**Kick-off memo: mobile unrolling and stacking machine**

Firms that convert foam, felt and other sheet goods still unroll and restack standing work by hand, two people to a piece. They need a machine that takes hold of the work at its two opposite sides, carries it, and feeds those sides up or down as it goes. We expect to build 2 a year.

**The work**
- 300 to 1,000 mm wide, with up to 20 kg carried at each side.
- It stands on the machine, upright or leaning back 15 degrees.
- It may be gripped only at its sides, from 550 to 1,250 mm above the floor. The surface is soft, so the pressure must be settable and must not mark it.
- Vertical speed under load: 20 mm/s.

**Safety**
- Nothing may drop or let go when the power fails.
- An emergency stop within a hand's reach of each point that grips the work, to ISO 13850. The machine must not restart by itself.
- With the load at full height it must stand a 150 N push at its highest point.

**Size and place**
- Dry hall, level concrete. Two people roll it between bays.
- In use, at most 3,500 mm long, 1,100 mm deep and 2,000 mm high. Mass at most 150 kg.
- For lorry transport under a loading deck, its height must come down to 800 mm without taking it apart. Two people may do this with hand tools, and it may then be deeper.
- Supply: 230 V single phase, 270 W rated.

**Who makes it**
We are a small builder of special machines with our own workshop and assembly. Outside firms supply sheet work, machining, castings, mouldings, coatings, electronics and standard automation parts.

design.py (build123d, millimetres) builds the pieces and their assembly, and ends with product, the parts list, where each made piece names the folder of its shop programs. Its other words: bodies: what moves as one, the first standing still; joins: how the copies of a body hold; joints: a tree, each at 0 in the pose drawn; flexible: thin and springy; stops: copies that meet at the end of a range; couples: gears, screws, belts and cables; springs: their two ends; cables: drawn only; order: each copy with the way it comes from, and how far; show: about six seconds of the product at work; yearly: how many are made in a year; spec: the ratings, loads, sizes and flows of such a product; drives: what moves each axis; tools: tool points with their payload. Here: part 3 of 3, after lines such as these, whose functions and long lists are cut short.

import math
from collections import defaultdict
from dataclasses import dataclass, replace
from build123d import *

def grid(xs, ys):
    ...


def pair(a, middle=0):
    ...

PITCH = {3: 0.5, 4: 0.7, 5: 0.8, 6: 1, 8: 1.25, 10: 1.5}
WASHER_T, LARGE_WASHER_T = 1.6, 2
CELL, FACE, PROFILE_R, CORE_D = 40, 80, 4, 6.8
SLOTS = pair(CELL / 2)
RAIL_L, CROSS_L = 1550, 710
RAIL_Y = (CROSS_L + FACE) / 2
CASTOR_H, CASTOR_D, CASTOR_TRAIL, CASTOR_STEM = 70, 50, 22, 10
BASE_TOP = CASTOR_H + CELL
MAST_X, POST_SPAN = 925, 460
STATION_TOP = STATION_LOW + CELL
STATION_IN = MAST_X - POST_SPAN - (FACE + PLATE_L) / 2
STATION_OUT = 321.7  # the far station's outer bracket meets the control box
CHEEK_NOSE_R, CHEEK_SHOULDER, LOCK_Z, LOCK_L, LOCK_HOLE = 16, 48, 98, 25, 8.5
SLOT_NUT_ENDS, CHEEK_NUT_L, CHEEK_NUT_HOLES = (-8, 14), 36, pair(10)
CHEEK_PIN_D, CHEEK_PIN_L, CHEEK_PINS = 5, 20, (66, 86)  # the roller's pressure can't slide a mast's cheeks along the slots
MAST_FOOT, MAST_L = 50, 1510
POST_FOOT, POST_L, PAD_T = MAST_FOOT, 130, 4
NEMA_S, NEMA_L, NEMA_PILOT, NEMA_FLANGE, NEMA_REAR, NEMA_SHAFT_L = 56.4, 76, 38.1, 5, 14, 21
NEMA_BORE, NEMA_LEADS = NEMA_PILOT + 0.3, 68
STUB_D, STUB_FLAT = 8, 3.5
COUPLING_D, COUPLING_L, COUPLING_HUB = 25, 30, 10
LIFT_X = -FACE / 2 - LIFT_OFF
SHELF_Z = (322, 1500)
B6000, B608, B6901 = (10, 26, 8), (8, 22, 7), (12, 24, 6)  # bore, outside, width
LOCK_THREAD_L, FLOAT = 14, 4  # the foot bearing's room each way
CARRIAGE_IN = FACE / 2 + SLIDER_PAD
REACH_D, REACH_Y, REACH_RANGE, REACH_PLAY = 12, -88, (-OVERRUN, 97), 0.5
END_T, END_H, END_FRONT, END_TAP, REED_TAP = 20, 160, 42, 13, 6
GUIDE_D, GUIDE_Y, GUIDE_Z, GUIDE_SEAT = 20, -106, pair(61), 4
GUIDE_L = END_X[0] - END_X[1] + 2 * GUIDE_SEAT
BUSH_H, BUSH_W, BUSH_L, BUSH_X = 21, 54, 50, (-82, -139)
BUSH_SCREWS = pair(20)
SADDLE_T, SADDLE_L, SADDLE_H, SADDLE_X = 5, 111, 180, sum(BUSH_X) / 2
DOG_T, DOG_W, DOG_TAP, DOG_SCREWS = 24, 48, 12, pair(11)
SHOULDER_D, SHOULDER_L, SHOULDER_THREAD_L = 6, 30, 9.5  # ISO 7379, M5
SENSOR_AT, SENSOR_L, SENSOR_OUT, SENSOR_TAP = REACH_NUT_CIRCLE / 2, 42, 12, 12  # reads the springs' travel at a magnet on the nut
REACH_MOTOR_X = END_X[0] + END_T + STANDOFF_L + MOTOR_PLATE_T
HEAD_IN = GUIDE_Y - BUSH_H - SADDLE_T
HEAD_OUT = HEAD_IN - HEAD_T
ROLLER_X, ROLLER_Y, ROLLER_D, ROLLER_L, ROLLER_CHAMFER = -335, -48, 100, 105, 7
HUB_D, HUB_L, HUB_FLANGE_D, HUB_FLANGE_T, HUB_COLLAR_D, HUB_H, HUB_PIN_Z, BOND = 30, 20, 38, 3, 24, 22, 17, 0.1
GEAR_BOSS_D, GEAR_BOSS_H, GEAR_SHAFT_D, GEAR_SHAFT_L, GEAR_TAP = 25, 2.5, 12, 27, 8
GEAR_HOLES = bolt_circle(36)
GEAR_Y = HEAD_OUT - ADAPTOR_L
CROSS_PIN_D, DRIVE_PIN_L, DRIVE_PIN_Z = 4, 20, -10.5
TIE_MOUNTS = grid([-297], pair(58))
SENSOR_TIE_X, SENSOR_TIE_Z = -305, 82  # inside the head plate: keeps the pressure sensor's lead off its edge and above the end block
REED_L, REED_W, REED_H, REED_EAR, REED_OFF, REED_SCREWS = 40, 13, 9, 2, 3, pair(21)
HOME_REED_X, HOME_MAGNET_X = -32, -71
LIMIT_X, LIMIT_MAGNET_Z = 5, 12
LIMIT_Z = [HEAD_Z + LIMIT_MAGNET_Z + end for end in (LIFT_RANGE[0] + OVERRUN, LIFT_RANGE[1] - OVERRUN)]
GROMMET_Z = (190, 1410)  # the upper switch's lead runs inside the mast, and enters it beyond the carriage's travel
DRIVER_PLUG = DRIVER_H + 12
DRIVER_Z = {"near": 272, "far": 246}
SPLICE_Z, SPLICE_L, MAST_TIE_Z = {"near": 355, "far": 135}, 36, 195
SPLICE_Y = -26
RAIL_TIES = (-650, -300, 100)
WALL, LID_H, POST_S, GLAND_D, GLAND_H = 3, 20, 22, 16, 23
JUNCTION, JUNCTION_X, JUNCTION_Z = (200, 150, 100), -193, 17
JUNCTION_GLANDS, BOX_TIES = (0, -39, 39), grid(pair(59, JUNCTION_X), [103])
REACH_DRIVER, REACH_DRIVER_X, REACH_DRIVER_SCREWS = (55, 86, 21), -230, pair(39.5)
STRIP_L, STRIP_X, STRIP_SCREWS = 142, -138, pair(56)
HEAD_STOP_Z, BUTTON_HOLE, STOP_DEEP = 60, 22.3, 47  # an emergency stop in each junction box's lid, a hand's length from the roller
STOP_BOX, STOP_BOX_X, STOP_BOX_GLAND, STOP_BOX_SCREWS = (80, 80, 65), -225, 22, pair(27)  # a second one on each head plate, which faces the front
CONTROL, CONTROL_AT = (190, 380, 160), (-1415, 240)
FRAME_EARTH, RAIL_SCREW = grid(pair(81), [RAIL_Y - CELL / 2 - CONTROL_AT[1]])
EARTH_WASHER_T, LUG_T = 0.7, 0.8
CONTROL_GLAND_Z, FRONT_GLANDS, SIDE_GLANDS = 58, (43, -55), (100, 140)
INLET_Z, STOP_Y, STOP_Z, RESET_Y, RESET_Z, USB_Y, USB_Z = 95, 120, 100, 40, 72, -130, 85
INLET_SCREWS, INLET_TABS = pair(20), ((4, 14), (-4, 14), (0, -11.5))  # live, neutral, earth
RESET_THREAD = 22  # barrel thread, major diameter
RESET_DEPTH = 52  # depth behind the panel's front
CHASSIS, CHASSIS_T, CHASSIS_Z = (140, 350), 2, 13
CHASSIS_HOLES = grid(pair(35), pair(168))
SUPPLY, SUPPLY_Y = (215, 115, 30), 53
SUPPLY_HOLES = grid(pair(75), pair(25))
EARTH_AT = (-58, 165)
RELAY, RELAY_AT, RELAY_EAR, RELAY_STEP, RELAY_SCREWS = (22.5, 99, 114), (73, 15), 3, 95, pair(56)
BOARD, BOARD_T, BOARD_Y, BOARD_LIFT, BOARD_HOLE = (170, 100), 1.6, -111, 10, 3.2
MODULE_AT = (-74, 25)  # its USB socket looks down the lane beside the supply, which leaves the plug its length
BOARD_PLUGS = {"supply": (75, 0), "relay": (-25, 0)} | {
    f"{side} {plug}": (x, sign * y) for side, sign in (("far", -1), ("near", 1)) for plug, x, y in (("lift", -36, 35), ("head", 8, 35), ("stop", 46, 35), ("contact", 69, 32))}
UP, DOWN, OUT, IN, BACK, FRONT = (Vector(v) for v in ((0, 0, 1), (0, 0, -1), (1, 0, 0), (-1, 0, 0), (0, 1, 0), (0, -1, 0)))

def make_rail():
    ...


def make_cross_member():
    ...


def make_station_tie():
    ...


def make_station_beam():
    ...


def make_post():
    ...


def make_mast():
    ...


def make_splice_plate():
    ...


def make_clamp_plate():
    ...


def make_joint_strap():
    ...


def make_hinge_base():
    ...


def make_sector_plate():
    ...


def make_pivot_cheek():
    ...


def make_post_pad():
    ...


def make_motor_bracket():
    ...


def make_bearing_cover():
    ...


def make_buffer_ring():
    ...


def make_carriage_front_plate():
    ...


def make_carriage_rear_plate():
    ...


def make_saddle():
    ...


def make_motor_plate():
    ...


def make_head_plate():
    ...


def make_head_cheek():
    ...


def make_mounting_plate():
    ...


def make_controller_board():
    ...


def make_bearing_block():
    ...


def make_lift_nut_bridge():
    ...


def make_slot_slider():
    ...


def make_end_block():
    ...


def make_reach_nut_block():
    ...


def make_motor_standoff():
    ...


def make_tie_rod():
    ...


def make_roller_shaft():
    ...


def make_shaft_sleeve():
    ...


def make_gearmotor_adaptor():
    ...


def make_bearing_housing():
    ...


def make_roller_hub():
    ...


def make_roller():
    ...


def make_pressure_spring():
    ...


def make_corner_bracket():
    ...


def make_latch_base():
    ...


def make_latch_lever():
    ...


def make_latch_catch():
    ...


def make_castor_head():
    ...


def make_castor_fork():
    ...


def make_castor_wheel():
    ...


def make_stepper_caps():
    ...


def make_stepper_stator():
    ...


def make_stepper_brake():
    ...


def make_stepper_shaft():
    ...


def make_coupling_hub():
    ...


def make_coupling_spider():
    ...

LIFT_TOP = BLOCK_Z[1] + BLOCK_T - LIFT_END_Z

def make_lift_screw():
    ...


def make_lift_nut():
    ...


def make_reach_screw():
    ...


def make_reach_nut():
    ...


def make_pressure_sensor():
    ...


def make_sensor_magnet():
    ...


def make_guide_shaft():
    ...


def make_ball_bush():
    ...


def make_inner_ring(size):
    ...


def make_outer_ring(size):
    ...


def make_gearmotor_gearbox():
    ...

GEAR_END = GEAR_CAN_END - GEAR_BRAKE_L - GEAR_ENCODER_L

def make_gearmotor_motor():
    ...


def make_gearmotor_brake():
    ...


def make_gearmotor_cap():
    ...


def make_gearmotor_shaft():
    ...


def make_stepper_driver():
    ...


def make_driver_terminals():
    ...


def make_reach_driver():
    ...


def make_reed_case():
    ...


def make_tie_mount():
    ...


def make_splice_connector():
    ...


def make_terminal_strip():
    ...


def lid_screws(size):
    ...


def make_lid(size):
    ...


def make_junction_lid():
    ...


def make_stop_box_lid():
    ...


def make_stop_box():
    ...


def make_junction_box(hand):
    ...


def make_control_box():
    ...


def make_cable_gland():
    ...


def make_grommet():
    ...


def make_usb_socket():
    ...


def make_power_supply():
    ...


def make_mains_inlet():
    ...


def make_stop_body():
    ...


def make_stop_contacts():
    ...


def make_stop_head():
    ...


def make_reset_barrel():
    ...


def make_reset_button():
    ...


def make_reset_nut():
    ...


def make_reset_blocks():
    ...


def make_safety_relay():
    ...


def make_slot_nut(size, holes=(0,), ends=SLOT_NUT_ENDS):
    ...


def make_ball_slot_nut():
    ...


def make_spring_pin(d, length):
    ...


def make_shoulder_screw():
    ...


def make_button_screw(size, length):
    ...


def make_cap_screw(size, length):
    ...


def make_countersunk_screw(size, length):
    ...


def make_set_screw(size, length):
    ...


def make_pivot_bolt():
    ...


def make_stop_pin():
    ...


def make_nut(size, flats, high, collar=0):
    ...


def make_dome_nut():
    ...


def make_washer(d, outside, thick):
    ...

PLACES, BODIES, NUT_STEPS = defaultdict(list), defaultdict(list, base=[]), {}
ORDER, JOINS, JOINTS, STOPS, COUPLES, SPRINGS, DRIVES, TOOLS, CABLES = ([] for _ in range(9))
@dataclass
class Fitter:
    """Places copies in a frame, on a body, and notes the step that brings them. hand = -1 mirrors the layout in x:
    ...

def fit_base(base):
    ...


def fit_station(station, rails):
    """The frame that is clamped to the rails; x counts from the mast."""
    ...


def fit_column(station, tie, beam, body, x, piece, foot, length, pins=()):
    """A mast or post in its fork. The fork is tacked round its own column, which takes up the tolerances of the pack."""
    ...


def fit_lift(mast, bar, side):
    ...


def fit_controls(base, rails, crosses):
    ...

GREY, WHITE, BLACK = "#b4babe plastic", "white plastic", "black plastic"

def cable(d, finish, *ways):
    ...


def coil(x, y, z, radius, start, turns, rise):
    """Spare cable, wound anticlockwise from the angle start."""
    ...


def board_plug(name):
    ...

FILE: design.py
def wire_controls(box):
    deck, tab_y, wall = CHASSIS_Z + CHASSIS_T, CONTROL[1] / 2 - 32, -CONTROL[0] / 2
    live, neutral, earth = [(-x, tab_y, INLET_Z + z, FRONT) for x, z in INLET_TABS]
    terminal = [(9.5 * k, SUPPLY_Y + SUPPLY[0] / 2 - 8, deck + 17, DOWN) for k in range(-4, 5)]
    stud = (*EARTH_AT, CHASSIS_Z + 12)
    cable(2.5, "brown plastic", box.via(live, (-6, 134, 92), (-14, 144, 60), terminal[2]))
    cable(2.5, "blue plastic", box.via(neutral, (6, 126, 90), (-22, 140, 62), terminal[1]))
    for way in ([earth, (-22, 146, 80), (-52, 160, 60), (*stud, DOWN)],
                [(*stud, UP), (-49, 159, 52), terminal[0]],
                [(*stud, UP), (-68, 158, 42), (-80, 142, 24, DOWN), (*FRAME_EARTH, 4.8, DOWN)]):
        cable(2.5, "#9ab820 plastic", box.via(*way))
    x, y, z, _ = board_plug("supply")
    for k, shift, finish in ((4, 3.6, BLACK), (7, -3.6, "red plastic")):
        cable(3.5, finish, box.via((*terminal[k][:3], UP), (terminal[k][0], 128, 52, FRONT), (30 - shift, 30, 52, FRONT), (40 - shift, -70, 56 + shift), (x + shift - 16, y, 62 + shift, OUT), (x + shift, y, z, DOWN)))
    usb_x, mouth, level = MODULE_AT[0], BOARD_Y + BOARD[1] / 2, z + 4
    cable(4, BLACK, box.via((wall + 30, USB_Y, USB_Z, OUT), (-40, -100, 96, BACK), (usb_x + 6, -35, 92), (usb_x, 4, 52, DOWN), (usb_x, mouth + 35, level, FRONT), (usb_x, mouth - 1, level, FRONT)))

    # Safety relay: both channels to the box's stop, the reset button, its supply with the channels to the heads, and a contact for each station
    relay_x, step = RELAY_AT[0], deck + RELAY_STEP
    front, rear = pair(40, RELAY_AT[1])
    cable(5, GREY, box.via((wall + STOP_DEEP, STOP_Y - 12, STOP_Z, OUT), (20, 96, 126), (relay_x - 8, rear + 14, 136), (relay_x + 5, rear, step, DOWN)))
    cable(4, WHITE, box.via((wall + RESET_DEPTH, RESET_Y + 12, RESET_Z - 10, OUT), (-10, rear, 100, UP), (46, rear, 136, OUT), (relay_x - 5, rear, step, DOWN)))
    cable(6, GREY, box.via((relay_x - 7, front, step, UP), (44, front - 22, 134), (-12, BOARD_Y + 8, 100), board_plug("relay")))
    for shift, plug in ((0, "near contact"), (7, "far contact")):
        cable(6, BLACK, box.via((relay_x + shift, front, step, UP), (relay_x + shift, front - 22, 130, FRONT), (*board_plug(plug)[:2], 75, DOWN), board_plug(plug)))


def wire_carriage(side, carriage, head):
    roof, floor = JUNCTION_Z + JUNCTION[0] / 2, WALL - CARRIAGE_IN
    first, second, third = (JUNCTION_X + x for x in JUNCTION_GLANDS)
    strip, plug_x, plug_y = floor + 14, REACH_DRIVER_X + REACH_DRIVER[0] / 2 + 10, floor + 8
    tail, (tie_x, tie_z) = GEAR_Y + GEAR_END - 2, TIE_MOUNTS[1]

    # Roller motor, brake and encoder, eight cores; pressure sensor, three, which rises between the bushes
    arch = {"near": [(-304, -140, 147), (-299, -122, 203), (-274, -85, 222), (-246, -32, 200)], "far": [(-262, -172, 125), (-232, -186, 190), (-237, -130, 222), (-240, -50, 203)]}
    gearmotor = [(ROLLER_X, tail, -10, DOWN), (-332, -268, -72), (-310, -198, -125), (tie_x, HEAD_OUT - 7, -tie_z - 15, UP), (tie_x, HEAD_OUT - 7, tie_z + 15, UP)]
    gap, edge = GUIDE_Y - (GUIDE_D / 2 + BUSH_H) / 2, HEAD_IN + 5.5
    sensor = [(SADDLE_X + DOG_T / 2 + SENSOR_OUT - SENSOR_L, REACH_Y - SENSOR_AT, 0, IN), (-142, -112, 15, UP), (-121, gap, 29, OUT), (SADDLE_X, gap, 40, UP), (SADDLE_X, gap, 83, UP),
              (-122, gap, 93, IN), (-160, gap - 3, 93, IN), (-190, edge, 88, IN), (-272, edge, 88, IN), (SENSOR_TIE_X, edge, SENSOR_TIE_Z + 2, IN), (SENSOR_TIE_X - 15, edge, 99, UP), (SENSOR_TIE_X - 6, edge - 4, 118)]
    for d, shift, start, end in ((6, -1.6, gearmotor, (61, 74)), (3, 3.2, sensor, (69, 82))):
        cable(d, GREY, head.via(*start, *[(x + shift, y, z) for x, y, z in arch[side]]),
              carriage.via((second + shift, 0, roof + GLAND_H + 5, DOWN), (second + shift, 0, roof - 12, DOWN), (-205, -16, end[1], OUT), (-160, -14, end[0]), (STRIP_X, strip, end[0] - 8, FRONT)))

    # Reach motor with its brake, six cores; home switch, two; supply and signals of the reach driver; both channels of the rear stop and of the front one
    motor = [(REACH_MOTOR_X + NEMA_LEADS, REACH_Y - NEMA_S / 2, 0, FRONT), (62, -133, 18), (30, -118, 52)]
    switch = [(HOME_REED_X - REED_OFF - REED_W / 2, REACH_Y - END_FRONT - REED_H / 2, REED_L / 2, UP), (-30, -136, 72)]
    for shift, start, end in ((2.1, motor, [(-176, -28, 88), (-170, -36, 48, DOWN), (plug_x, plug_y, 23, IN)]), (-2.1, switch, [(-165, -6, 90), (STRIP_X, strip, 85, FRONT)])):
        cable(4, WHITE, carriage.via(*start, (-42, -96 + 2 * shift, 98 - shift), (BOX_TIES[1][0], -CARRIAGE_IN - 6.5, BOX_TIES[1][1] - shift, IN), (first + 22, -52, roof + 14 - shift), (first + 8 + shift, -20, roof + 44 - shift),
                                     (first + shift, 0, roof + GLAND_H, DOWN), (first + shift, 0, roof - 12, DOWN), *end))
    for z, finish in ((13, "red plastic"), (5, BLACK), (-3, "orange plastic"), (-11, WHITE), (-19, WHITE)):
        cable(2.5, finish, carriage.via((STRIP_X - 8, floor + 7, z, IN), (plug_x, plug_y, z, IN)))
    contacts = JUNCTION[2] - CARRIAGE_IN - STOP_DEEP + 8
    cable(5, GREY, carriage.via((STRIP_X, strip, 21, BACK), (-165, 4, 8), (JUNCTION_X + 5, contacts, 26, UP), (JUNCTION_X + 5, contacts, HEAD_STOP_Z - 19, UP)))
    stop_y = HEAD_OUT - STOP_BOX_GLAND
    cable(5, GREY, head.via((STOP_BOX_X, stop_y, 19, UP), (STOP_BOX_X, stop_y, STOP_BOX[0] / 2 + GLAND_H + 5, UP), (-216, -160, 140), (-195, -120, 195), (-170, -55, 205)),
          carriage.via((third, 0, roof + GLAND_H + 5, DOWN), (third, 0, roof - 12, DOWN), (-147, 0, 72), (STRIP_X, strip, 45, FRONT)))
    return carriage.via((STRIP_X, strip, -19, BACK), (-160, 0, -26), (JUNCTION_X, 0, roof - JUNCTION[0] + 14, DOWN), (JUNCTION_X, 0, roof - JUNCTION[0] - GLAND_H - 10, DOWN))


def wire_mast(side, mast):
    """Supply and signals of the lift driver, the lift motor and the two limit switches. Only the switches' leads lie under the carriage, flat and 6 clear of it."""
    plug_x, plug_y, z = FACE / 2 + DRIVER_PLUG, SLOTS[0] + 3.5, DRIVER_Z[side]
    face, (foot, top) = FACE / 2 + 4, pair(SPLICE_L / 2, SPLICE_Z[side])
    if side == "near":
        feeds = [[(face, SPLICE_Y - 6 + 4 * k, top, UP), (62, SPLICE_Y + 3 * k, top + 8, OUT), (plug_x - 6, plug_y - 4 + 2 * k, z + 70), (plug_x + 24 - 4 * k, plug_y, z + 25 + 8 * k, DOWN)] for k in range(4)]
        limits = [[(face, 35, 177 - 8 * k, FRONT), (face - 1, 22 - 8 * k, 194, UP), (face - 1, 8 + 5 * k, 250, UP), (face - 1, 8 + 5 * k, foot - 10, UP), (face, SPLICE_Y + 10, foot + 12 + 8 * k, FRONT)] for k in range(2)]
        trunk = [(face, SPLICE_Y - 6.5, foot, DOWN), (face, SPLICE_Y - 6.5, 232, DOWN), (34, -face - 2, 202), (0, -face - 3.5, MAST_TIE_Z, IN), (-45, -58, 178)]
    else:
        feeds = [[(2 * k, -face, top, UP), (2 * k, -face - 1, MAST_TIE_Z - 8, UP), (26, -face - 6, 204 - 3 * k, OUT), (112, -36 + 2 * k, z - 66), (plug_x + 7, plug_y - 4 + 2 * k, z - 30, UP)] for k in range(4)]
        limits = [[(face, 26, 160 - 6 * k, FRONT), (face, -32, 150 - 8 * k, FRONT), (32, -face, 149 - 8 * k, IN), (10, -face, top - 5 - 8 * k, IN)] for k in range(2)]
        trunk = [(-6, -face, top, UP), (-8, -face - 3.5, MAST_TIE_Z - 10, UP), (-45, -58, 204)]
    for k, (feed, finish) in enumerate(zip(feeds, ("#b0705a plastic", BLACK, BLACK, BLACK))):
        cable(2, finish, mast.via(*feed, (plug_x, plug_y, z + 5 + 10 * k, IN)))
    for start, end in ((15, 30), (30, 20)):  # 0 V to the returns of the isolated direction and step inputs
        bow = abs(end - start) / 2
        cable(1, BLACK, mast.via((plug_x, plug_y, z + start, OUT), (plug_x + bow, plug_y + 1.5, z + (start + end) / 2), (plug_x, plug_y, z + end, IN)))
    cable(4, BLACK, mast.via((LIFT_X, -NEMA_S / 2, SHELF_Z[0] - NEMA_LEADS, FRONT), (LIFT_X + 2, -40, 240, DOWN), (-66, -41, 200), (-38, -face - 4, 172), (0, -56, 162, OUT), (45, -52, 162), (plug_x + 10, plug_y, z - 52, UP), (plug_x, plug_y, z - 25, IN)))
    x, back, hollow, (outlet, inlet) = LIMIT_X - REED_OFF - REED_W / 2, FACE / 2 + 2, FACE / 2 - 12, GROMMET_Z
    lower = [(x, FACE / 2 + REED_H / 2, LIMIT_Z[0] - REED_L / 2, DOWN), (x, back, LIMIT_Z[0] - 45, DOWN), (6, back, 220, DOWN), (35, back + 2, 176, OUT)]
    upper = [(x, FACE / 2 + REED_H / 2, LIMIT_Z[1] + REED_L / 2, UP), (x, back, LIMIT_Z[1] + 45, UP), (x, back, inlet - 25, UP), (0, back + 9, inlet - 4), (0, back - 3.5, inlet, FRONT), (0, hollow, inlet - 14, DOWN),
             (0, hollow, outlet + 14, DOWN), (0, back - 3.5, outlet, BACK), (8, back + 9, outlet - 10), (35, back + 2, 168, OUT)]
    for start, end in zip((lower, upper), limits):
        cable(4, WHITE, mast.via(*start, *end))
    return mast.via(*trunk)


def wire_station(side, base, box, station, drop, down_mast):
    """Head cable and lift cable, with their spare length coiled on the station."""
    half_x, half_y, top, level = CONTROL[0] / 2, CONTROL[1] / 2, STATION_TOP, CONTROL_GLAND_Z
    if side == "near":
        head_way = station.via((-168, 2, 340), (-188, -98, 220), (-222, -190, 140), (-222, -210, 70), (-175, -220, 12), (-90, -196, 6), (-70, -90, 6), (-150, 20, 6), (-250, 25, 6), (-370, -42, 10), (-402, -62, 70),
                               (-372, -68, 140), *coil(-265, 25, top + 8, 100, 270, 3.5, 10), (-345, 135, 185), (-340, 230, 158), (-300, 350, 136), (-280, 425, 124), (-320, 452, 110))
        lift_way = station.via((-128, 60, 250), *coil(-265, 25, top + 46, 82, 60, 2, -14), (-310, 150, 160), (-255, 210, 150), (-228, 280, 140), (-270, 360, 128), (-262, 428, 122), (-310, 462, 100))
        ends = [base.via(*[(x, RAIL_Y + 49, BASE_TOP - 15 - 9 * k, IN) for x in (520, *RAIL_TIES[::-1])], (-770, RAIL_Y + 49, 120 - 6 * k), (-870, RAIL_Y + 30 - 12 * k, 138), (-1050, RAIL_Y - 5 - 18 * k, 132))
                + box.via((half_x + GLAND_H + 15, y, level, IN), (half_x - 14, y, level, IN), (46 - 14 * k, y - 50, level + 24, FRONT), (BOARD_PLUGS[plug][0], -40, level + 24, FRONT), board_plug(plug))
                for k, (y, plug) in enumerate(zip(SIDE_GLANDS[::-1], ("near head", "near lift")))]
    else:
        head_way = station.via((-225, 70, 335), (-295, 40, 250), (-350, -45, 205), (-392, -140, 182), (-425, -240, 168), (-385, -326, 148), (-286, -378, 120), (-184, -383, 120), (-121, -320, 135), (-98, -213, 150), (-108, -105, 166),
                               *coil(-205, -5, top + 8, 88, 0, 2.67, 10), (-150, -105, 200), (-50, -200, 172), (-10, -320, 166), (60, -330, 170))
        lift_way = station.via((-100, -40, 270), *coil(-205, -5, top + 44, 70, 30, 1.67, -12), (-130, -70, 212), (-20, -130, 170), (10, -290, 166), (56, -345, 162), (110, -372, 128))
        ends = [base.via(*way) + box.via((x, -half_y - GLAND_H - 10, level, BACK), (x, 12 - half_y, level, BACK), board_plug(plug))
                for x, plug, way in zip(FRONT_GLANDS, ("far head", "far lift"), ([(-1080, -242, 188), (-1284, -97, 184)], [(-1150, -368, 115, IN), (-1420, -362, 115), (-1492, -260, 115), (-1485, -90, 116, BACK)]))]
    cable(9, GREY, drop, head_way, ends[0])
    cable(7, GREY, down_mast, lift_way, ends[1])


def lay_out():
    base = Fitter(Location(), 1, "base", ORDER)
    rails, crosses, splices = fit_base(base)
    box, shell = fit_controls(base, rails, crosses)
    wire_controls(box)
    for side, hand in (("near", 1), ("far", -1)):
        station = Fitter(Pos(hand * MAST_X, 0, 0), hand, side + " station", ORDER)
        tie, beams, plates = fit_station(station, rails)
        setting = side + " setting"
        STOPS.append({"joint": setting, "at": -STATION_IN, "between": [plates[2], splices[0]]})
        if side == "near":  # slackened, it slides off the open ends of the rails
            outward = {"range": [-STATION_IN, RAIL_L - MAST_X - FACE / 2], "comes_out": True}
        else:
            outward = {"range": [-STATION_IN, STATION_OUT]}
            STOPS.append({"joint": setting, "at": outward["range"][1], "between": [f"Corner bracket-{len(PLACES['Corner bracket']) - 4}", shell]})
        station.on("base").joint(setting, "slide", station.body, (0, -RAIL_Y, BASE_TOP), OUT, holds_by=[plates[0], rails[hand, -1]], **outward)
        post, bar = fit_column(station, tie, beams[-POST_SPAN, 1], side + " post", -POST_SPAN, "Post", POST_FOOT, POST_L)
        post.stick("Post pad", bar, (0, 0, POST_FOOT + POST_L))
        mast, bar = fit_column(station, tie, beams[0, 1], side + " mast", 0, "Mast", MAST_FOOT, MAST_L, CHEEK_PINS)
        carriage, head = fit_lift(mast, bar, side)
        wire_station(side, base, box, station, wire_carriage(side, carriage, head), wire_mast(side, mast))


def copies(piece, shape):
    return [place * shape for place in PLACES[piece]]


def made(name, material, finish):
    return {name: {"folder": name.lower().replace(" ", "_"), "material": material, "finish": finish}}


def bought(what, material, finish, grams, threads=()):
    return {"bought": what, "material": material, "finish": finish, "grams": grams, "threads": list(threads)}


def thread(d, start, end, pitch=None, male=False):
    return {"male": male, "d": d, "pitch": pitch or PITCH[d], "from": start, "to": end}


def threads(d, points, z0, z1):
    return [thread(d, (x, y, z0), (x, y, z1)) for x, y in points]


lay_out()

if __name__ == "__main__":
    assembly = Compound(children=[
        *copies("Rail", make_rail()),  # Rail
        *copies("Cross member", make_cross_member()),  # Cross member
        *copies("Station tie", make_station_tie()),  # Station tie
        *copies("Station beam", make_station_beam()),  # Station beam
        *copies("Mast", make_mast()),  # Mast
        *copies("Post", make_post()),  # Post
        *copies("Splice plate", make_splice_plate()),  # Splice plate
        *copies("Clamp plate", make_clamp_plate()),  # Clamp plate
        *copies("Joint strap", make_joint_strap()),  # Joint strap
        *copies("Hinge base", make_hinge_base()),  # Hinge base
        *copies("Sector plate", make_sector_plate()),  # Sector plate
        *copies("Pivot cheek", make_pivot_cheek()),  # Pivot cheek
        *copies("Post pad", make_post_pad()),  # Post pad
        *copies("Motor bracket", make_motor_bracket()),  # Motor bracket
        *copies("Bearing block", make_bearing_block()),  # Bearing block
        *copies("Bearing cover", make_bearing_cover()),  # Bearing cover
        *copies("Buffer ring", make_buffer_ring()),  # Buffer ring
        *copies("Carriage front plate", make_carriage_front_plate()),  # Carriage front plate
        *copies("Carriage rear plate", make_carriage_rear_plate()),  # Carriage rear plate
        *copies("Lift nut bridge", make_lift_nut_bridge()),  # Lift nut bridge
        *copies("Slot slider", make_slot_slider()),  # Slot slider
        *copies("End block", make_end_block()),  # End block
        *copies("Reach nut block", make_reach_nut_block()),  # Reach nut block
        *copies("Motor standoff", make_motor_standoff()),  # Motor standoff
        *copies("Motor plate", make_motor_plate()),  # Motor plate
        *copies("Saddle", make_saddle()),  # Saddle
        *copies("Head plate", make_head_plate()),  # Head plate
        *copies("Head cheek", make_head_cheek()),  # Head cheek
        *copies("Tie rod", make_tie_rod()),  # Tie rod
        *copies("Roller shaft", make_roller_shaft()),  # Roller shaft
        *copies("Shaft sleeve", make_shaft_sleeve()),  # Shaft sleeve
        *copies("Gearmotor adaptor", make_gearmotor_adaptor()),  # Gearmotor adaptor
        *copies("Bearing housing", make_bearing_housing()),  # Bearing housing
        *copies("Roller hub", make_roller_hub()),  # Roller hub
        *copies("Roller", make_roller()),  # Roller
        *copies("Mounting plate", make_mounting_plate()),  # Mounting plate
        *copies("Controller board", make_controller_board()),  # Controller board
        *copies("Pressure spring", make_pressure_spring()),  # Pressure spring
        *copies("Corner bracket", make_corner_bracket()),  # Corner bracket
        *copies("Draw latch base", make_latch_base()),  # Draw latch base
        *copies("Draw latch lever", make_latch_lever()),  # Draw latch lever
        *copies("Draw latch catch", make_latch_catch()),  # Draw latch catch
        *copies("Castor head", make_castor_head()),  # Castor head
        *copies("Castor fork", make_castor_fork()),  # Castor fork
        *copies("Castor wheel", make_castor_wheel()),  # Castor wheel
        *copies("Stepper motor caps", make_stepper_caps()),  # Stepper motor caps
        *copies("Stepper motor stator", make_stepper_stator()),  # Stepper motor stator
        *copies("Stepper motor brake", make_stepper_brake()),  # Stepper motor brake
        *copies("Stepper motor shaft", make_stepper_shaft()),  # Stepper motor shaft
        *copies("Coupling hub", make_coupling_hub()),  # Coupling hub
        *copies("Coupling spider", make_coupling_spider()),  # Coupling spider
        *copies("Lift screw", make_lift_screw()),  # Lift screw
        *copies("Lift nut", make_lift_nut()),  # Lift nut
        *copies("Reach screw", make_reach_screw()),  # Reach screw
        *copies("Reach nut", make_reach_nut()),  # Reach nut
        *copies("Pressure sensor", make_pressure_sensor()),  # Pressure sensor
        *copies("Sensor magnet", make_sensor_magnet()),  # Sensor magnet
        *copies("Guide shaft", make_guide_shaft()),  # Guide shaft
        *copies("Ball bush", make_ball_bush()),  # Ball bush
        *copies("Gearmotor gearbox", make_gearmotor_gearbox()),  # Gearmotor gearbox
        *copies("Gearmotor with encoder", make_gearmotor_motor()),  # Gearmotor with encoder
        *copies("Gearmotor brake", make_gearmotor_brake()),  # Gearmotor brake
        *copies("Gearmotor encoder cap", make_gearmotor_cap()),  # Gearmotor encoder cap
        *copies("Gearmotor shaft", make_gearmotor_shaft()),  # Gearmotor shaft
        *copies("Stepper driver", make_stepper_driver()),  # Stepper driver
        *copies("Driver terminals", make_driver_terminals()),  # Driver terminals
        *copies("Reach driver", make_reach_driver()),  # Reach driver
        *copies("Home switch", make_reed_case()),  # Home switch
        *copies("Limit switch", make_reed_case()),  # Limit switch
        *copies("Switch magnet", make_reed_case()),  # Switch magnet
        *copies("Tie mount", make_tie_mount()),  # Tie mount
        *copies("Splice connector", make_splice_connector()),  # Splice connector
        *copies("Terminal strip", make_terminal_strip()),  # Terminal strip
        *copies("Junction box near", make_junction_box(1)),  # Junction box near
        *copies("Junction box far", make_junction_box(-1)),  # Junction box far
        *copies("Junction box lid", make_junction_lid()),  # Junction box lid
        *copies("Stop box", make_stop_box()),  # Stop box
        *copies("Stop box lid", make_stop_box_lid()),  # Stop box lid
        *copies("Control box", make_control_box()),  # Control box

        *copies("Control box lid", make_lid(CONTROL)),  # Control box lid
        *copies("Cable gland", make_cable_gland()),  # Cable gland
        *copies("Gland nut", make_nut(GLAND_D, 22, 5)),  # Gland nut
        *copies("Power supply", make_power_supply()),  # Power supply
        *copies("Mains inlet", make_mains_inlet()),  # Mains inlet
        *copies("Emergency stop body", make_stop_body()),  # Emergency stop body
        *copies("Emergency stop button", make_stop_head()),  # Emergency stop button
        *copies("Emergency stop contacts", make_stop_contacts()),  # Emergency stop contacts
        *copies("Reset barrel", make_reset_barrel()),  # Reset barrel
        *copies("Reset button", make_reset_button()),  # Reset button
        *copies("Reset nut", make_reset_nut()),  # Reset nut
        *copies("Reset contacts", make_reset_blocks()),  # Reset contacts
        *copies("Safety relay", make_safety_relay()),  # Safety relay
        *copies("Panel nut", make_nut(22, 27, 6)),  # Panel nut
        *copies("Board standoff", make_nut(3, 5.5, BOARD_LIFT)),  # Board standoff
        *copies("Stop pin", make_stop_pin()),  # Stop pin
        *copies("Large washer M8", make_washer(8.4, 24, LARGE_WASHER_T)),  # Large washer M8
        *copies("Earth washer", make_washer(6.4, 11, EARTH_WASHER_T)),  # Earth washer
        *copies("Earth lug", make_washer(6.4, 12, LUG_T)),  # Earth lug
        *copies("Grommet", make_grommet()),  # Grommet
        *copies("USB socket", make_usb_socket()),  # USB socket
        *copies("Double slot nut M6", make_slot_nut(6, CHEEK_NUT_HOLES, pair(CHEEK_NUT_L / 2))),  # Double slot nut M6
        *copies("Shaft end washer", make_washer(5.3, 15, 1.2)),  # Shaft end washer
        *copies("Slot nut M8", make_slot_nut(8)),  # Slot nut M8
        *copies("Lock slot nut M8", make_ball_slot_nut()),  # Lock slot nut M8
        *copies("Slot nut M6", make_slot_nut(6)),  # Slot nut M6
        *copies("Slot nut M4", make_slot_nut(4)),  # Slot nut M4
        *copies("Double slot nut M8", make_slot_nut(8, SLOTS, pair(30))),  # Double slot nut M8
        *copies("Bearing 6000 inner ring", make_inner_ring(B6000)),  # Bearing 6000 inner ring
        *copies("Bearing 6000 outer ring", make_outer_ring(B6000)),  # Bearing 6000 outer ring
        *copies("Bearing 608 inner ring", make_inner_ring(B608)),  # Bearing 608 inner ring
        *copies("Bearing 608 outer ring", make_outer_ring(B608)),  # Bearing 608 outer ring
        *copies("Bearing 6901 inner ring", make_inner_ring(B6901)),  # Bearing 6901 inner ring
        *copies("Bearing 6901 outer ring", make_outer_ring(B6901)),  # Bearing 6901 outer ring
        *copies("Button screw M3x6", make_button_screw(3, 6)),  # Button screw M3x6
        *copies("Button screw M3x8", make_button_screw(3, 8)),  # Button screw M3x8
        *copies("Button screw M3x12", make_button_screw(3, 12)),  # Button screw M3x12
        *copies("Button screw M4x6", make_button_screw(4, 6)),  # Button screw M4x6
        *copies("Button screw M4x12", make_button_screw(4, 12)),  # Button screw M4x12
        *copies("Button screw M5x10", make_button_screw(5, 10)),  # Button screw M5x10
        *copies("Button screw M5x16", make_button_screw(5, 16)),  # Button screw M5x16
        *copies("Button screw M5x25", make_button_screw(5, 25)),  # Button screw M5x25
        *copies("Button screw M6x12", make_button_screw(6, 12)),  # Button screw M6x12
        *copies("Button screw M6x16", make_button_screw(6, 16)),  # Button screw M6x16
        *copies("Button screw M6x22", make_button_screw(6, 22)),  # Button screw M6x22
        *copies("Button screw M8x16", make_button_screw(8, 16)),  # Button screw M8x16
        *copies("Button screw M8x18", make_button_screw(8, 18)),  # Button screw M8x18
        *copies("Button screw M8x30", make_button_screw(8, 30)),  # Button screw M8x30
        *copies("Cap screw M4x10", make_cap_screw(4, 10)),  # Cap screw M4x10
        *copies("Cap screw M4x16", make_cap_screw(4, 16)),  # Cap screw M4x16
        *copies("Cap screw M4x20", make_cap_screw(4, 20)),  # Cap screw M4x20
        *copies("Cap screw M4x30", make_cap_screw(4, 30)),  # Cap screw M4x30
        *copies("Cap screw M6x60", make_cap_screw(6, 60)),  # Cap screw M6x60
        *copies("Countersunk screw M6x16", make_countersunk_screw(6, 16)),  # Countersunk screw M6x16
        *copies("Countersunk screw M6x18", make_countersunk_screw(6, 18)),  # Countersunk screw M6x18
        *copies("Shoulder screw", make_shoulder_screw()),  # Shoulder screw
        *copies("Spring pin 4x20", make_spring_pin(CROSS_PIN_D, DRIVE_PIN_L)),  # Spring pin 4x20
        *copies("Spring pin 4x24", make_spring_pin(CROSS_PIN_D, HUB_COLLAR_D)),  # Spring pin 4x24
        *copies("Spring pin 5x20", make_spring_pin(CHEEK_PIN_D, CHEEK_PIN_L)),  # Spring pin 5x20
        *copies("Set screw M4x5", make_set_screw(4, 5)),  # Set screw M4x5
        *copies("Set screw M4x8", make_set_screw(4, 8)),  # Set screw M4x8
        *copies("Lock screw M8x25", make_button_screw(8, LOCK_L)),  # Lock screw M8x25
        *copies("Pivot bolt", make_pivot_bolt()),  # Pivot bolt
        *copies("Pivot nut", make_nut(8, 13, 6.8, 2.4)),  # Pivot nut
        *copies("Washer M8", make_washer(8.4, 16, WASHER_T)),  # Washer M8
        *copies("Dome nut", make_dome_nut()),  # Dome nut
        *copies("Bearing lock nut", make_nut(10, 16, 8.4, 3)),  # Bearing lock nut
        *copies("Lock nut M4", make_nut(4, 7, 3.2, 1.8)),  # Lock nut M4
        *copies("Sensor nut", make_nut(6, 10, 3)),  # Sensor nut
        *copies("Earth screw M6x12", make_button_screw(6, 12)),  # Earth screw M6x12
        *copies("Earth stud", make_button_screw(4, 12)),  # Earth stud
        *copies("Earth nut", make_nut(4, 7, 3.2)),  # Earth nut
        *copies("Nut M3", make_nut(3, 5.5, 2.4)),  # Nut M3
    ])

PROFILE, ALU, STEEL, ALLOY, STAINLESS = "aluminium 6063-T6", "aluminium 6061-T6", "mild steel S235", "alloy steel 42CrMo4", "stainless steel 303"
ANODISED, GREY_ANODISED, BLACK_ANODISED = "#dfe5e8 anodised aluminium", "#9a9d9a anodised aluminium", "#1e1f22 anodised aluminium"
DARK, BOX_GREY = "#34383a paint", "#e6eae6 plastic"
CASTOR = "heavy-duty swivel castor 50 x 22, nylon wheel, 3 mm fork, stem M8 x 10, brake, 100 kg"
LATCH = "draw latch 75 x 23 with its catch, holes in line, 750 N"
STEPPER = "hybrid stepper motor NEMA 23 with bright end caps, 56 x 76, 4 A, 1.8 mH, 1.9 N m, rear spring brake 54 x 40, 1 N m, 24 V 5 W"
COUPLING = "jaw coupling 25 x 30, bores 8 and 8, 5 N m"
LIFT_SET = "trapezoidal lead screw Tr14 x 3 with flange nut, ends machined, self-locking"
REACH_SET = "trapezoidal lead screw Tr12 x 3 with flange nut, ends machined, self-locking"
GEARMOTOR = "planetary gear motor 42 mm, 504:1, 24 V, 10 rpm, 12 N m, keyed shaft 12, encoder, spring brake 0.1 N m"
DRIVER = "microstep driver 20 to 50 V, 5.6 A peak"
STOP = "emergency stop button 22 mm, 40 mm head, twist release, 2 NC"
RESET = "industrial push button 22 mm, momentary, flush, 1 NO"

product = {
    "name": "Unrolling and stacking machine",
    "yearly": 2,
    "pieces": {
        **made("Rail", PROFILE, ANODISED),
        **made("Cross member", PROFILE, ANODISED),
        **made("Station tie", PROFILE, ANODISED),
        **made("Station beam", PROFILE, ANODISED),
        **made("Mast", PROFILE, ANODISED),
        **made("Post", PROFILE, ANODISED),
        **made("Splice plate", STEEL, "#6c7078 paint"),
        **made("Clamp plate", ALU, "#6c7078 paint"),
        **made("Joint strap", STEEL, "#6c7078 paint"),
        **made("Hinge base", STEEL, DARK),
        **made("Sector plate", STEEL, DARK),
        **made("Pivot cheek", STEEL, DARK),
        **made("Post pad", "plywood", "maple"),
        **made("Motor bracket", STEEL, "zinc steel"),
        **made("Bearing block", ALU, BLACK_ANODISED),
        **made("Bearing cover", ALU, BLACK_ANODISED),
        **made("Buffer ring", "rubber NBR", "black rubber"),
        **made("Carriage front plate", ALU, GREY_ANODISED),
        **made("Carriage rear plate", ALU, GREY_ANODISED),
        **made("Lift nut bridge", ALU, "aluminium"),
        **made("Slot slider", "acetal (POM)", WHITE),
        **made("End block", ALU, BLACK_ANODISED),
        **made("Reach nut block", ALU, "aluminium"),
        **made("Motor standoff", ALU, "aluminium"),
        **made("Motor plate", ALU, BLACK_ANODISED),
        **made("Saddle", ALU, "aluminium"),
        **made("Head plate", STEEL, "#9a9d9a paint"),
        **made("Head cheek", ALU, GREY_ANODISED),
        **made("Tie rod", ALLOY, "zinc steel"),
        **made("Roller shaft", ALLOY, "zinc steel"),
        **made("Shaft sleeve", ALLOY, "steel"),
        **made("Gearmotor adaptor", ALU, "aluminium"),
        **made("Bearing housing", ALU, BLACK_ANODISED),
        **made("Roller hub", ALU, "aluminium"),
        **made("Roller", "TPU", "#f5a81c plastic"),
        **made("Mounting plate", "galvanised steel DX51D", "zinc steel"),
        **made("Controller board", "FR4", "green plastic"),
        **made("Pressure spring", "spring steel", "oiled spring steel"),
        "Corner bracket": bought("corner bracket 40 x 40 for slot 8, die-cast", "aluminium", ANODISED, 45),
        "Draw latch base": bought(LATCH, "zinc steel", "zinc steel", 9),
        "Draw latch lever": bought(LATCH, "zinc steel", "zinc steel", 20),
        "Draw latch catch": bought(LATCH, "zinc steel", "zinc steel", 4),
        "Castor head": bought(CASTOR, "zinc steel", "zinc steel", 54, [thread(8, (0, 0, 0), (0, 0, CASTOR_STEM), male=True)]),
        "Castor fork": bought(CASTOR, "zinc steel", "zinc steel", 135),
        "Castor wheel": bought(CASTOR, "PA6", "dark grey plastic", 48),
        "Stepper motor caps": bought(STEPPER, "die-cast aluminium", "aluminium", 130),
        "Stepper motor stator": bought(STEPPER, "laminated steel", "black paint", 910),
        "Stepper motor brake": bought(STEPPER, "mild steel", "blackened steel", 400),
        "Stepper motor shaft": bought(STEPPER, STAINLESS, "ground steel", 9),
        "Coupling hub": bought(COUPLING, "aluminium", "aluminium", 14, [thread(4, (COUPLING_D / 2, 0, COUPLING_HUB / 2), (STUB_D / 2, 0, COUPLING_HUB / 2))]),
        "Coupling spider": bought(COUPLING, "polyurethane", "red plastic", 3),
        "Lift screw": bought(LIFT_SET, "steel C45", "blackened steel", 1100, [thread(10, (0, 0, LIFT_TOP - 1), (0, 0, LIFT_TOP + LOCK_THREAD_L), 1, True)]),
        "Lift nut": bought(LIFT_SET, "PA6", "#7d2632 plastic", 55),
        "Reach screw": bought(REACH_SET, "steel C45", "steel", 170),
        "Reach nut": bought(REACH_SET, "PA6", "#7d2632 plastic", 17),
        "Pressure sensor": bought("linear Hall sensor in a threaded barrel M6 x 42, 5 V", "brass", "nickel", 6, [thread(6, (0, 0, 0), (0, 0, -SENSOR_L), male=True)]),
        "Sensor magnet": {"bought": "MAGNET 6x3"},
        "Guide shaft": bought("hardened guide shaft 20 h6 x 225, ends tapped M8", "hardened shaft steel", "ground steel", 540, threads(8, [(0, 0)], 0, 20) + threads(8, [(0, 0)], GUIDE_L, GUIDE_L - 20)),
        "Ball bush": bought("housed linear ball bush 20, block 54 x 50 x 41, 882 N", "aluminium", "aluminium", 255, threads(6, grid(BUSH_SCREWS, BUSH_SCREWS), 0, 12)),
        "Gearmotor gearbox": bought(GEARMOTOR, "steel and zinc", "steel", 460, threads(4, GEAR_HOLES, 0, -GEAR_TAP)),
        "Gearmotor with encoder": bought(GEARMOTOR, "zinc steel", "zinc steel", 320),
        "Gearmotor brake": bought(GEARMOTOR, "mild steel", "blackened steel", 90),
        "Gearmotor encoder cap": bought(GEARMOTOR, "PA6", WHITE, 15),
        "Gearmotor shaft": bought(GEARMOTOR, "steel C45", "steel", 30),
        "Stepper driver": bought(DRIVER, "aluminium", "black paint", 230),
        "Driver terminals": bought(DRIVER, "PA6", "#3f8f63 plastic", 20),
        "Reach driver": bought("microstep driver 18 to 40 V, 2.2 A peak, 86 x 55 x 21", "aluminium", "black paint", 100),
        "Home switch": bought("reed switch, normally open, 100 V 0.5 A, in a screw-on case", "ABS", WHITE, 8),
        "Limit switch": bought("reed switch, normally closed, 100 V 0.5 A, in a screw-on case", "ABS", WHITE, 8),
        "Switch magnet": bought("actuating magnet in a screw-on case", "ABS", WHITE, 12),
        "Tie mount": bought("self-adhesive cable tie mount 25 x 25", "PA6", BLACK, 1.5),
        "Splice connector": bought("splicing terminal block, 6 poles, 20 A, on an adhesive carrier", "PC", "#c9957c plastic", 7),
        "Terminal strip": bought("terminal strip, 18 poles, pitch 8, 17.5 A", "PA6", WHITE, 40),
        "Junction box near": bought("junction box 200 x 150 x 100, holes cut by its supplier", "ABS", BOX_GREY, 380, threads(4, lid_screws(JUNCTION), JUNCTION[2] - LID_H, JUNCTION[2] - LID_H - 12)),
        "Junction box far": bought("junction box 200 x 150 x 100, holes cut by its supplier", "ABS", BOX_GREY, 380, threads(4, lid_screws(JUNCTION), JUNCTION[2] - LID_H, JUNCTION[2] - LID_H - 12)),
        "Junction box lid": bought("lid 200 x 150 of the junction box, hole cut by its supplier", "ABS", BOX_GREY, 140),
        "Stop box": bought("box 80 x 80 x 65 for one 22 mm button, holes cut by its supplier", "ABS", BOX_GREY, 110, threads(4, lid_screws(STOP_BOX), STOP_BOX[2] - LID_H, STOP_BOX[2] - LID_H - 12)),
        "Stop box lid": bought("lid 80 x 80 of the button's box, hole cut by its supplier", "ABS", "yellow plastic", 60),
        "Control box": bought("enclosure 380 x 190 x 160, holes and vents cut by its supplier", "PC V0", BOX_GREY, 1000, threads(4, lid_screws(CONTROL), CONTROL[2] - LID_H, CONTROL[2] - LID_H - 12) + threads(4, CHASSIS_HOLES, CHASSIS_Z, WALL)),
        "Control box lid": bought("lid 380 x 190 of the enclosure", "PC V0", BOX_GREY, 340),
        "Cable gland": bought("nylon cable gland M16 x 1.5, for 4.5 to 10 mm", "PA6", BLACK, 6, [thread(GLAND_D, (0, 0, 0), (0, 0, -8), 1.5, True)]),
        "Gland nut": bought("nylon locknut M16 x 1.5", "PA6", BLACK, 1.3, [thread(GLAND_D, (0, 0, 0), (0, 0, 5), 1.5)]),
        "Power supply": bought("enclosed power supply 24 V 350 W, 14.6 A, with fan, 215 x 115 x 30", "aluminium", "aluminium", 760, threads(4, SUPPLY_HOLES, 0, 5)),
        "Mains inlet": bought("IEC C14 mains inlet with two-pole switch and fuse, 250 V 10 A", "PA6 V0", BLACK, 30),
        "Emergency stop body": bought(STOP, "PA6", "yellow plastic", 14, [thread(22, (0, 0, -13), (0, 0, -0.5), 1.5, True)]),
        "Emergency stop button": bought(STOP, "PA6", "red plastic", 14),
        "Emergency stop contacts": bought(STOP, "PA6", "grey plastic", 28),
        "Reset barrel": bought(RESET, "pa66", BLACK, 12, [thread(RESET_THREAD, (0, 0, -1), (0, 0, -14), 1.5, True)]),
        "Reset button": bought(RESET, "pc", "blue plastic", 2.5),
        "Reset nut": bought(RESET, "pa66", "grey plastic", 3, [thread(RESET_THREAD, (0, 0, -2), (0, 0, -7), 1.5)]),
        "Reset contacts": bought(RESET, "pa66", "grey plastic", 19),
        "Safety relay": bought("two-channel safety relay 24 V, monitored manual reset, 2 NO 8 A and 1 NC, screw-on ears", "PC V0", "yellow plastic", 180),
        "Panel nut": bought("panel nut M22 x 1.5", "PA6", "grey plastic", 4, [thread(22, (0, 0, 0), (0, 0, 6), 1.5)]),
        "Board standoff": bought("hexagon standoff M3 x 10, tapped through", "brass", "brass", 1.6, threads(3, [(0, 0)], 0, BOARD_LIFT)),
        "Stop pin": bought("plain weld pin 10 x 6", "mild steel", DARK, 3.7),
        "Large washer M8": bought("large washer M8, 8.4 x 24 x 2", "mild steel", "blackened steel", 6.2),
        "Earth washer": bought("serrated washer DIN 6798 M6", "spring steel", "zinc steel", 0.4),  # its teeth cut through the anodising; drawn flat
        "Earth lug": bought("ring terminal 1.5 mm2, M6", "copper", "tin", 0.6),
        "Grommet": {**bought("rubber grommet for a 12 mm hole, 12 x 8, 3 mm panel", "rubber", "black rubber", 1.03), "flexible": True},
        "USB socket": bought("USB B panel socket for a 22 mm hole, 5 V, with lead to mini B", "PA6", BLACK, 25, [thread(22, (0, 0, -20), (0, 0, -0.5), 1.5, True)]),
        "Double slot nut M6": bought("T-slot nut bar, slot 8, 36 long, 2 x M6 at 20, steel", "mild steel", "zinc steel", 22, threads(6, grid(CHEEK_NUT_HOLES, [0]), 1.2, -6.4)),
        "Shaft end washer": bought("large washer M5, 5.3 x 15 x 1.2", "mild steel", "zinc steel", 1.5),
        "Slot nut M8": bought("T-slot nut for profile, slot 8, M8, steel", "mild steel", "zinc steel", 12.6, threads(8, [(0, 0)], 1.2, -6.4)),
        "Lock slot nut M8": bought("T-slot nut for profile, slot 8, M8, drop-in with ball, steel", "mild steel", "zinc steel", 12.6, threads(8, [(0, 0)], 1.2, -6.4)),
        "Slot nut M6": bought("T-slot nut for profile, slot 8, M6, steel", "mild steel", "zinc steel", 13.8, threads(6, [(0, 0)], 1.2, -6.4)),
        "Slot nut M4": bought("T-slot nut for profile, slot 8, M4, steel", "mild steel", "zinc steel", 14.7, threads(4, [(0, 0)], 1.2, -6.4)),
        "Double slot nut M8": bought("T-slot nut bar, slot 8, 60 long, 2 x M8 at 40, steel", "mild steel", "zinc steel", 36, threads(8, grid(SLOTS, [0]), 1.2, -6.4)),
        "Bearing 6000 inner ring": {"bought": "BEARING 6000"},
        "Bearing 6000 outer ring": {"bought": "BEARING 6000"},
        "Bearing 608 inner ring": {"bought": "BEARING 608"},
        "Bearing 608 outer ring": {"bought": "BEARING 608"},
        "Bearing 6901 inner ring": {"bought": "BEARING 6901"},
        "Bearing 6901 outer ring": {"bought": "BEARING 6901"},
        "Button screw M3x6": {"bought": "ISO7380 M3x6", "finish": "zinc steel"},
        "Button screw M3x8": {"bought": "ISO7380 M3x8", "finish": "zinc steel"},
        "Button screw M3x12": {"bought": "ISO7380 M3x12", "finish": "zinc steel"},
        "Button screw M4x6": {"bought": "ISO7380 M4x6", "finish": "zinc steel"},
        "Button screw M4x12": {"bought": "ISO7380 M4x12", "finish": "zinc steel"},
        "Button screw M5x10": {"bought": "ISO7380 M5x10", "finish": "zinc steel"},
        "Button screw M5x16": {"bought": "ISO7380 M5x16", "finish": "zinc steel"},
        "Button screw M5x25": {"bought": "ISO7380 M5x25", "finish": "zinc steel"},
        "Button screw M6x12": {"bought": "ISO7380 M6x12", "finish": "zinc steel"},
        "Button screw M6x16": {"bought": "ISO7380 M6x16", "finish": "zinc steel"},
        "Button screw M6x22": {"bought": "ISO7380 M6x22", "finish": "zinc steel"},
        "Button screw M8x16": {"bought": "ISO7380 M8x16", "finish": "zinc steel"},
        "Button screw M8x18": {"bought": "ISO7380 M8x18", "finish": "zinc steel"},
        "Button screw M8x30": {"bought": "ISO7380 M8x30", "finish": "zinc steel"},
        "Cap screw M4x10": {"bought": "ISO4762 M4x10", "finish": "zinc steel"},
        "Cap screw M4x16": {"bought": "ISO4762 M4x16", "finish": "zinc steel"},
        "Cap screw M4x20": {"bought": "ISO4762 M4x20", "finish": "zinc steel"},
        "Cap screw M4x30": {"bought": "ISO4762 M4x30", "finish": "zinc steel"},
        "Cap screw M6x60": {"bought": "ISO4762 M6x60", "finish": "zinc steel"},
        "Countersunk screw M6x16": {"bought": "ISO10642 M6x16", "finish": "zinc steel"},
        "Countersunk screw M6x18": {"bought": "ISO10642 M6x18", "finish": "zinc steel"},
        "Shoulder screw": bought("shoulder screw 6 x 30, M5, ISO 7379, 12.9", "alloy steel 12.9", "blackened steel", 10.4, [thread(5, (0, 0, -2.4), (0, 0, -SHOULDER_THREAD_L), male=True)]),
        "Spring pin 4x20": bought("slotted spring pin ISO 8752 4 x 20, heavy duty, 11.24 kN", "spring steel", "oiled spring steel", 1.2),
        "Spring pin 4x24": bought("slotted spring pin ISO 8752 4 x 24, heavy duty, 11.24 kN", "spring steel", "oiled spring steel", 1.4),
        "Spring pin 5x20": bought("slotted spring pin ISO 8752 5 x 20, heavy duty, 17.54 kN", "spring steel", "oiled spring steel", 1.8),
        "Set screw M4x5": {"bought": "ISO4026 M4x5", "finish": "zinc steel"},
        "Set screw M4x8": {"bought": "ISO4026 M4x8", "finish": "zinc steel"},
        "Lock screw M8x25": {"bought": "ISO7380 M8x25", "finish": "blackened steel"},
        "Pivot bolt": {"bought": "ISO4017 M8x25"},
        "Pivot nut": {"bought": "ISO7040 M8"},
        "Washer M8": {"bought": "ISO7089 M8", "finish": "blackened steel"},
        "Dome nut": {"bought": "DIN1587 M10"},
        "Bearing lock nut": {"bought": "ISO10511 M10x1"},
        "Lock nut M4": {"bought": "ISO10511 M4"},
        "Sensor nut": {"bought": "ISO4035 M6"},
        "Earth screw M6x12": {"bought": "ISO7380 M6x12", "finish": "zinc steel"},
        "Earth stud": {"bought": "ISO7380 M4x12", "finish": "zinc steel"},
        "Earth nut": {"bought": "ISO4032 M4"},
        "Nut M3": {"bought": "ISO4032 M3"},
    },
    "bodies": BODIES,
    "joins": JOINS,  # set screws, shoulder screws and the roller shaft's end screw also take thread locker
    "joints": JOINTS,  # a station slides once its 16 clamp screws are slackened; they have no joints of their own
    "stops": STOPS,
    "couples": COUPLES,
    "springs": SPRINGS,
    "drives": DRIVES,
    "tools": TOOLS,
    # 230 V, 270 W: inlet with switch and fuse, then the supply. No mains leaves the box.
    # Earth: inlet to the stud on the mounting plate, and from there to the supply and to a screw of its own in the rear rail.
    # 24 V, 14.6 A: supply to the board (30 A plug), where a fuse of 7.5 A and a contact of the safety relay feed each station. Behind them: 2.6 A to the lift driver (fuse 5 A),
    # 1 A to the reach driver and the roller's brake (fuse 2 A), and 1.1 A to the roller bridge (limited at 1.4 A, fuse 2 A): 9.6 A running.
    # The four screws' brakes add 0.8 A as they open and 0.2 A at half voltage: 9.8 A running, 11.8 A at most. They are fed behind the relay's contacts, and the board opens each once its driver holds.
    # Stops: the five buttons (box, and front and rear at both heads) lie in series in both channels of the safety relay. It cuts every drive, and every brake closes.
    # Only the reset button closes it again, also after a loss of mains. Its NC contact tells the controller, which drops its moves and waits to be sent home.
    # 5 V, 0.5 A: converter on the board (fuse 1 A, and a diode against the USB's 5 V), for the controller module, encoders, pressure sensors and switch inputs. Commands come in at the USB socket.
    # Lift cable, 7 x 0.75 mm2: board to the splice on the mast, which feeds the lift driver (4 A a phase) and takes in the lower and the upper limit switch, each on its own input.
    # Its seventh core is crimped to the lead of the lift motor's brake, which runs in the motor's cable.
    # Head cable, 18 x 0.34 mm2: board to the terminal strip, which feeds the reach driver (1.6 A a phase), the reach motor's brake, the roller's motor, brake and encoder, and takes in the home switch, the pressure sensor and the stops.
    # Two crimped links beside the strip join the front and rear stop in series, so they need no more poles.
    # The drivers' step and direction inputs are isolated: on the lift driver two links take their returns to 0 V, and the reach driver's common anode has 5 V from the strip.
    "cables": CABLES,
    "order": ORDER,
    "show": [
        {"move": {"near setting": -120, "far setting": -120}, "seconds": 0.8},  # set by hand to the work's width
        {"move": {"near lift": -150, "far lift": -150}, "seconds": 0.7},
        {"move": {"near reach": 80, "far reach": 80}, "seconds": 0.7},
        {"move": {"near lift": 700, "far lift": 700, "near roller": -975, "far roller": -975}, "seconds": 2.6, "steady": True},  # the rollers roll up the standing work
        {"move": {"near reach": 0, "far reach": 0}, "seconds": 0.5},
        {"move": {"near lift": 0, "far lift": 0}, "seconds": 1},
    ],
    "spec": {"size": [2 * RAIL_L, None, None], "grams": 122000, "volts": 230, "watts": 270},
}
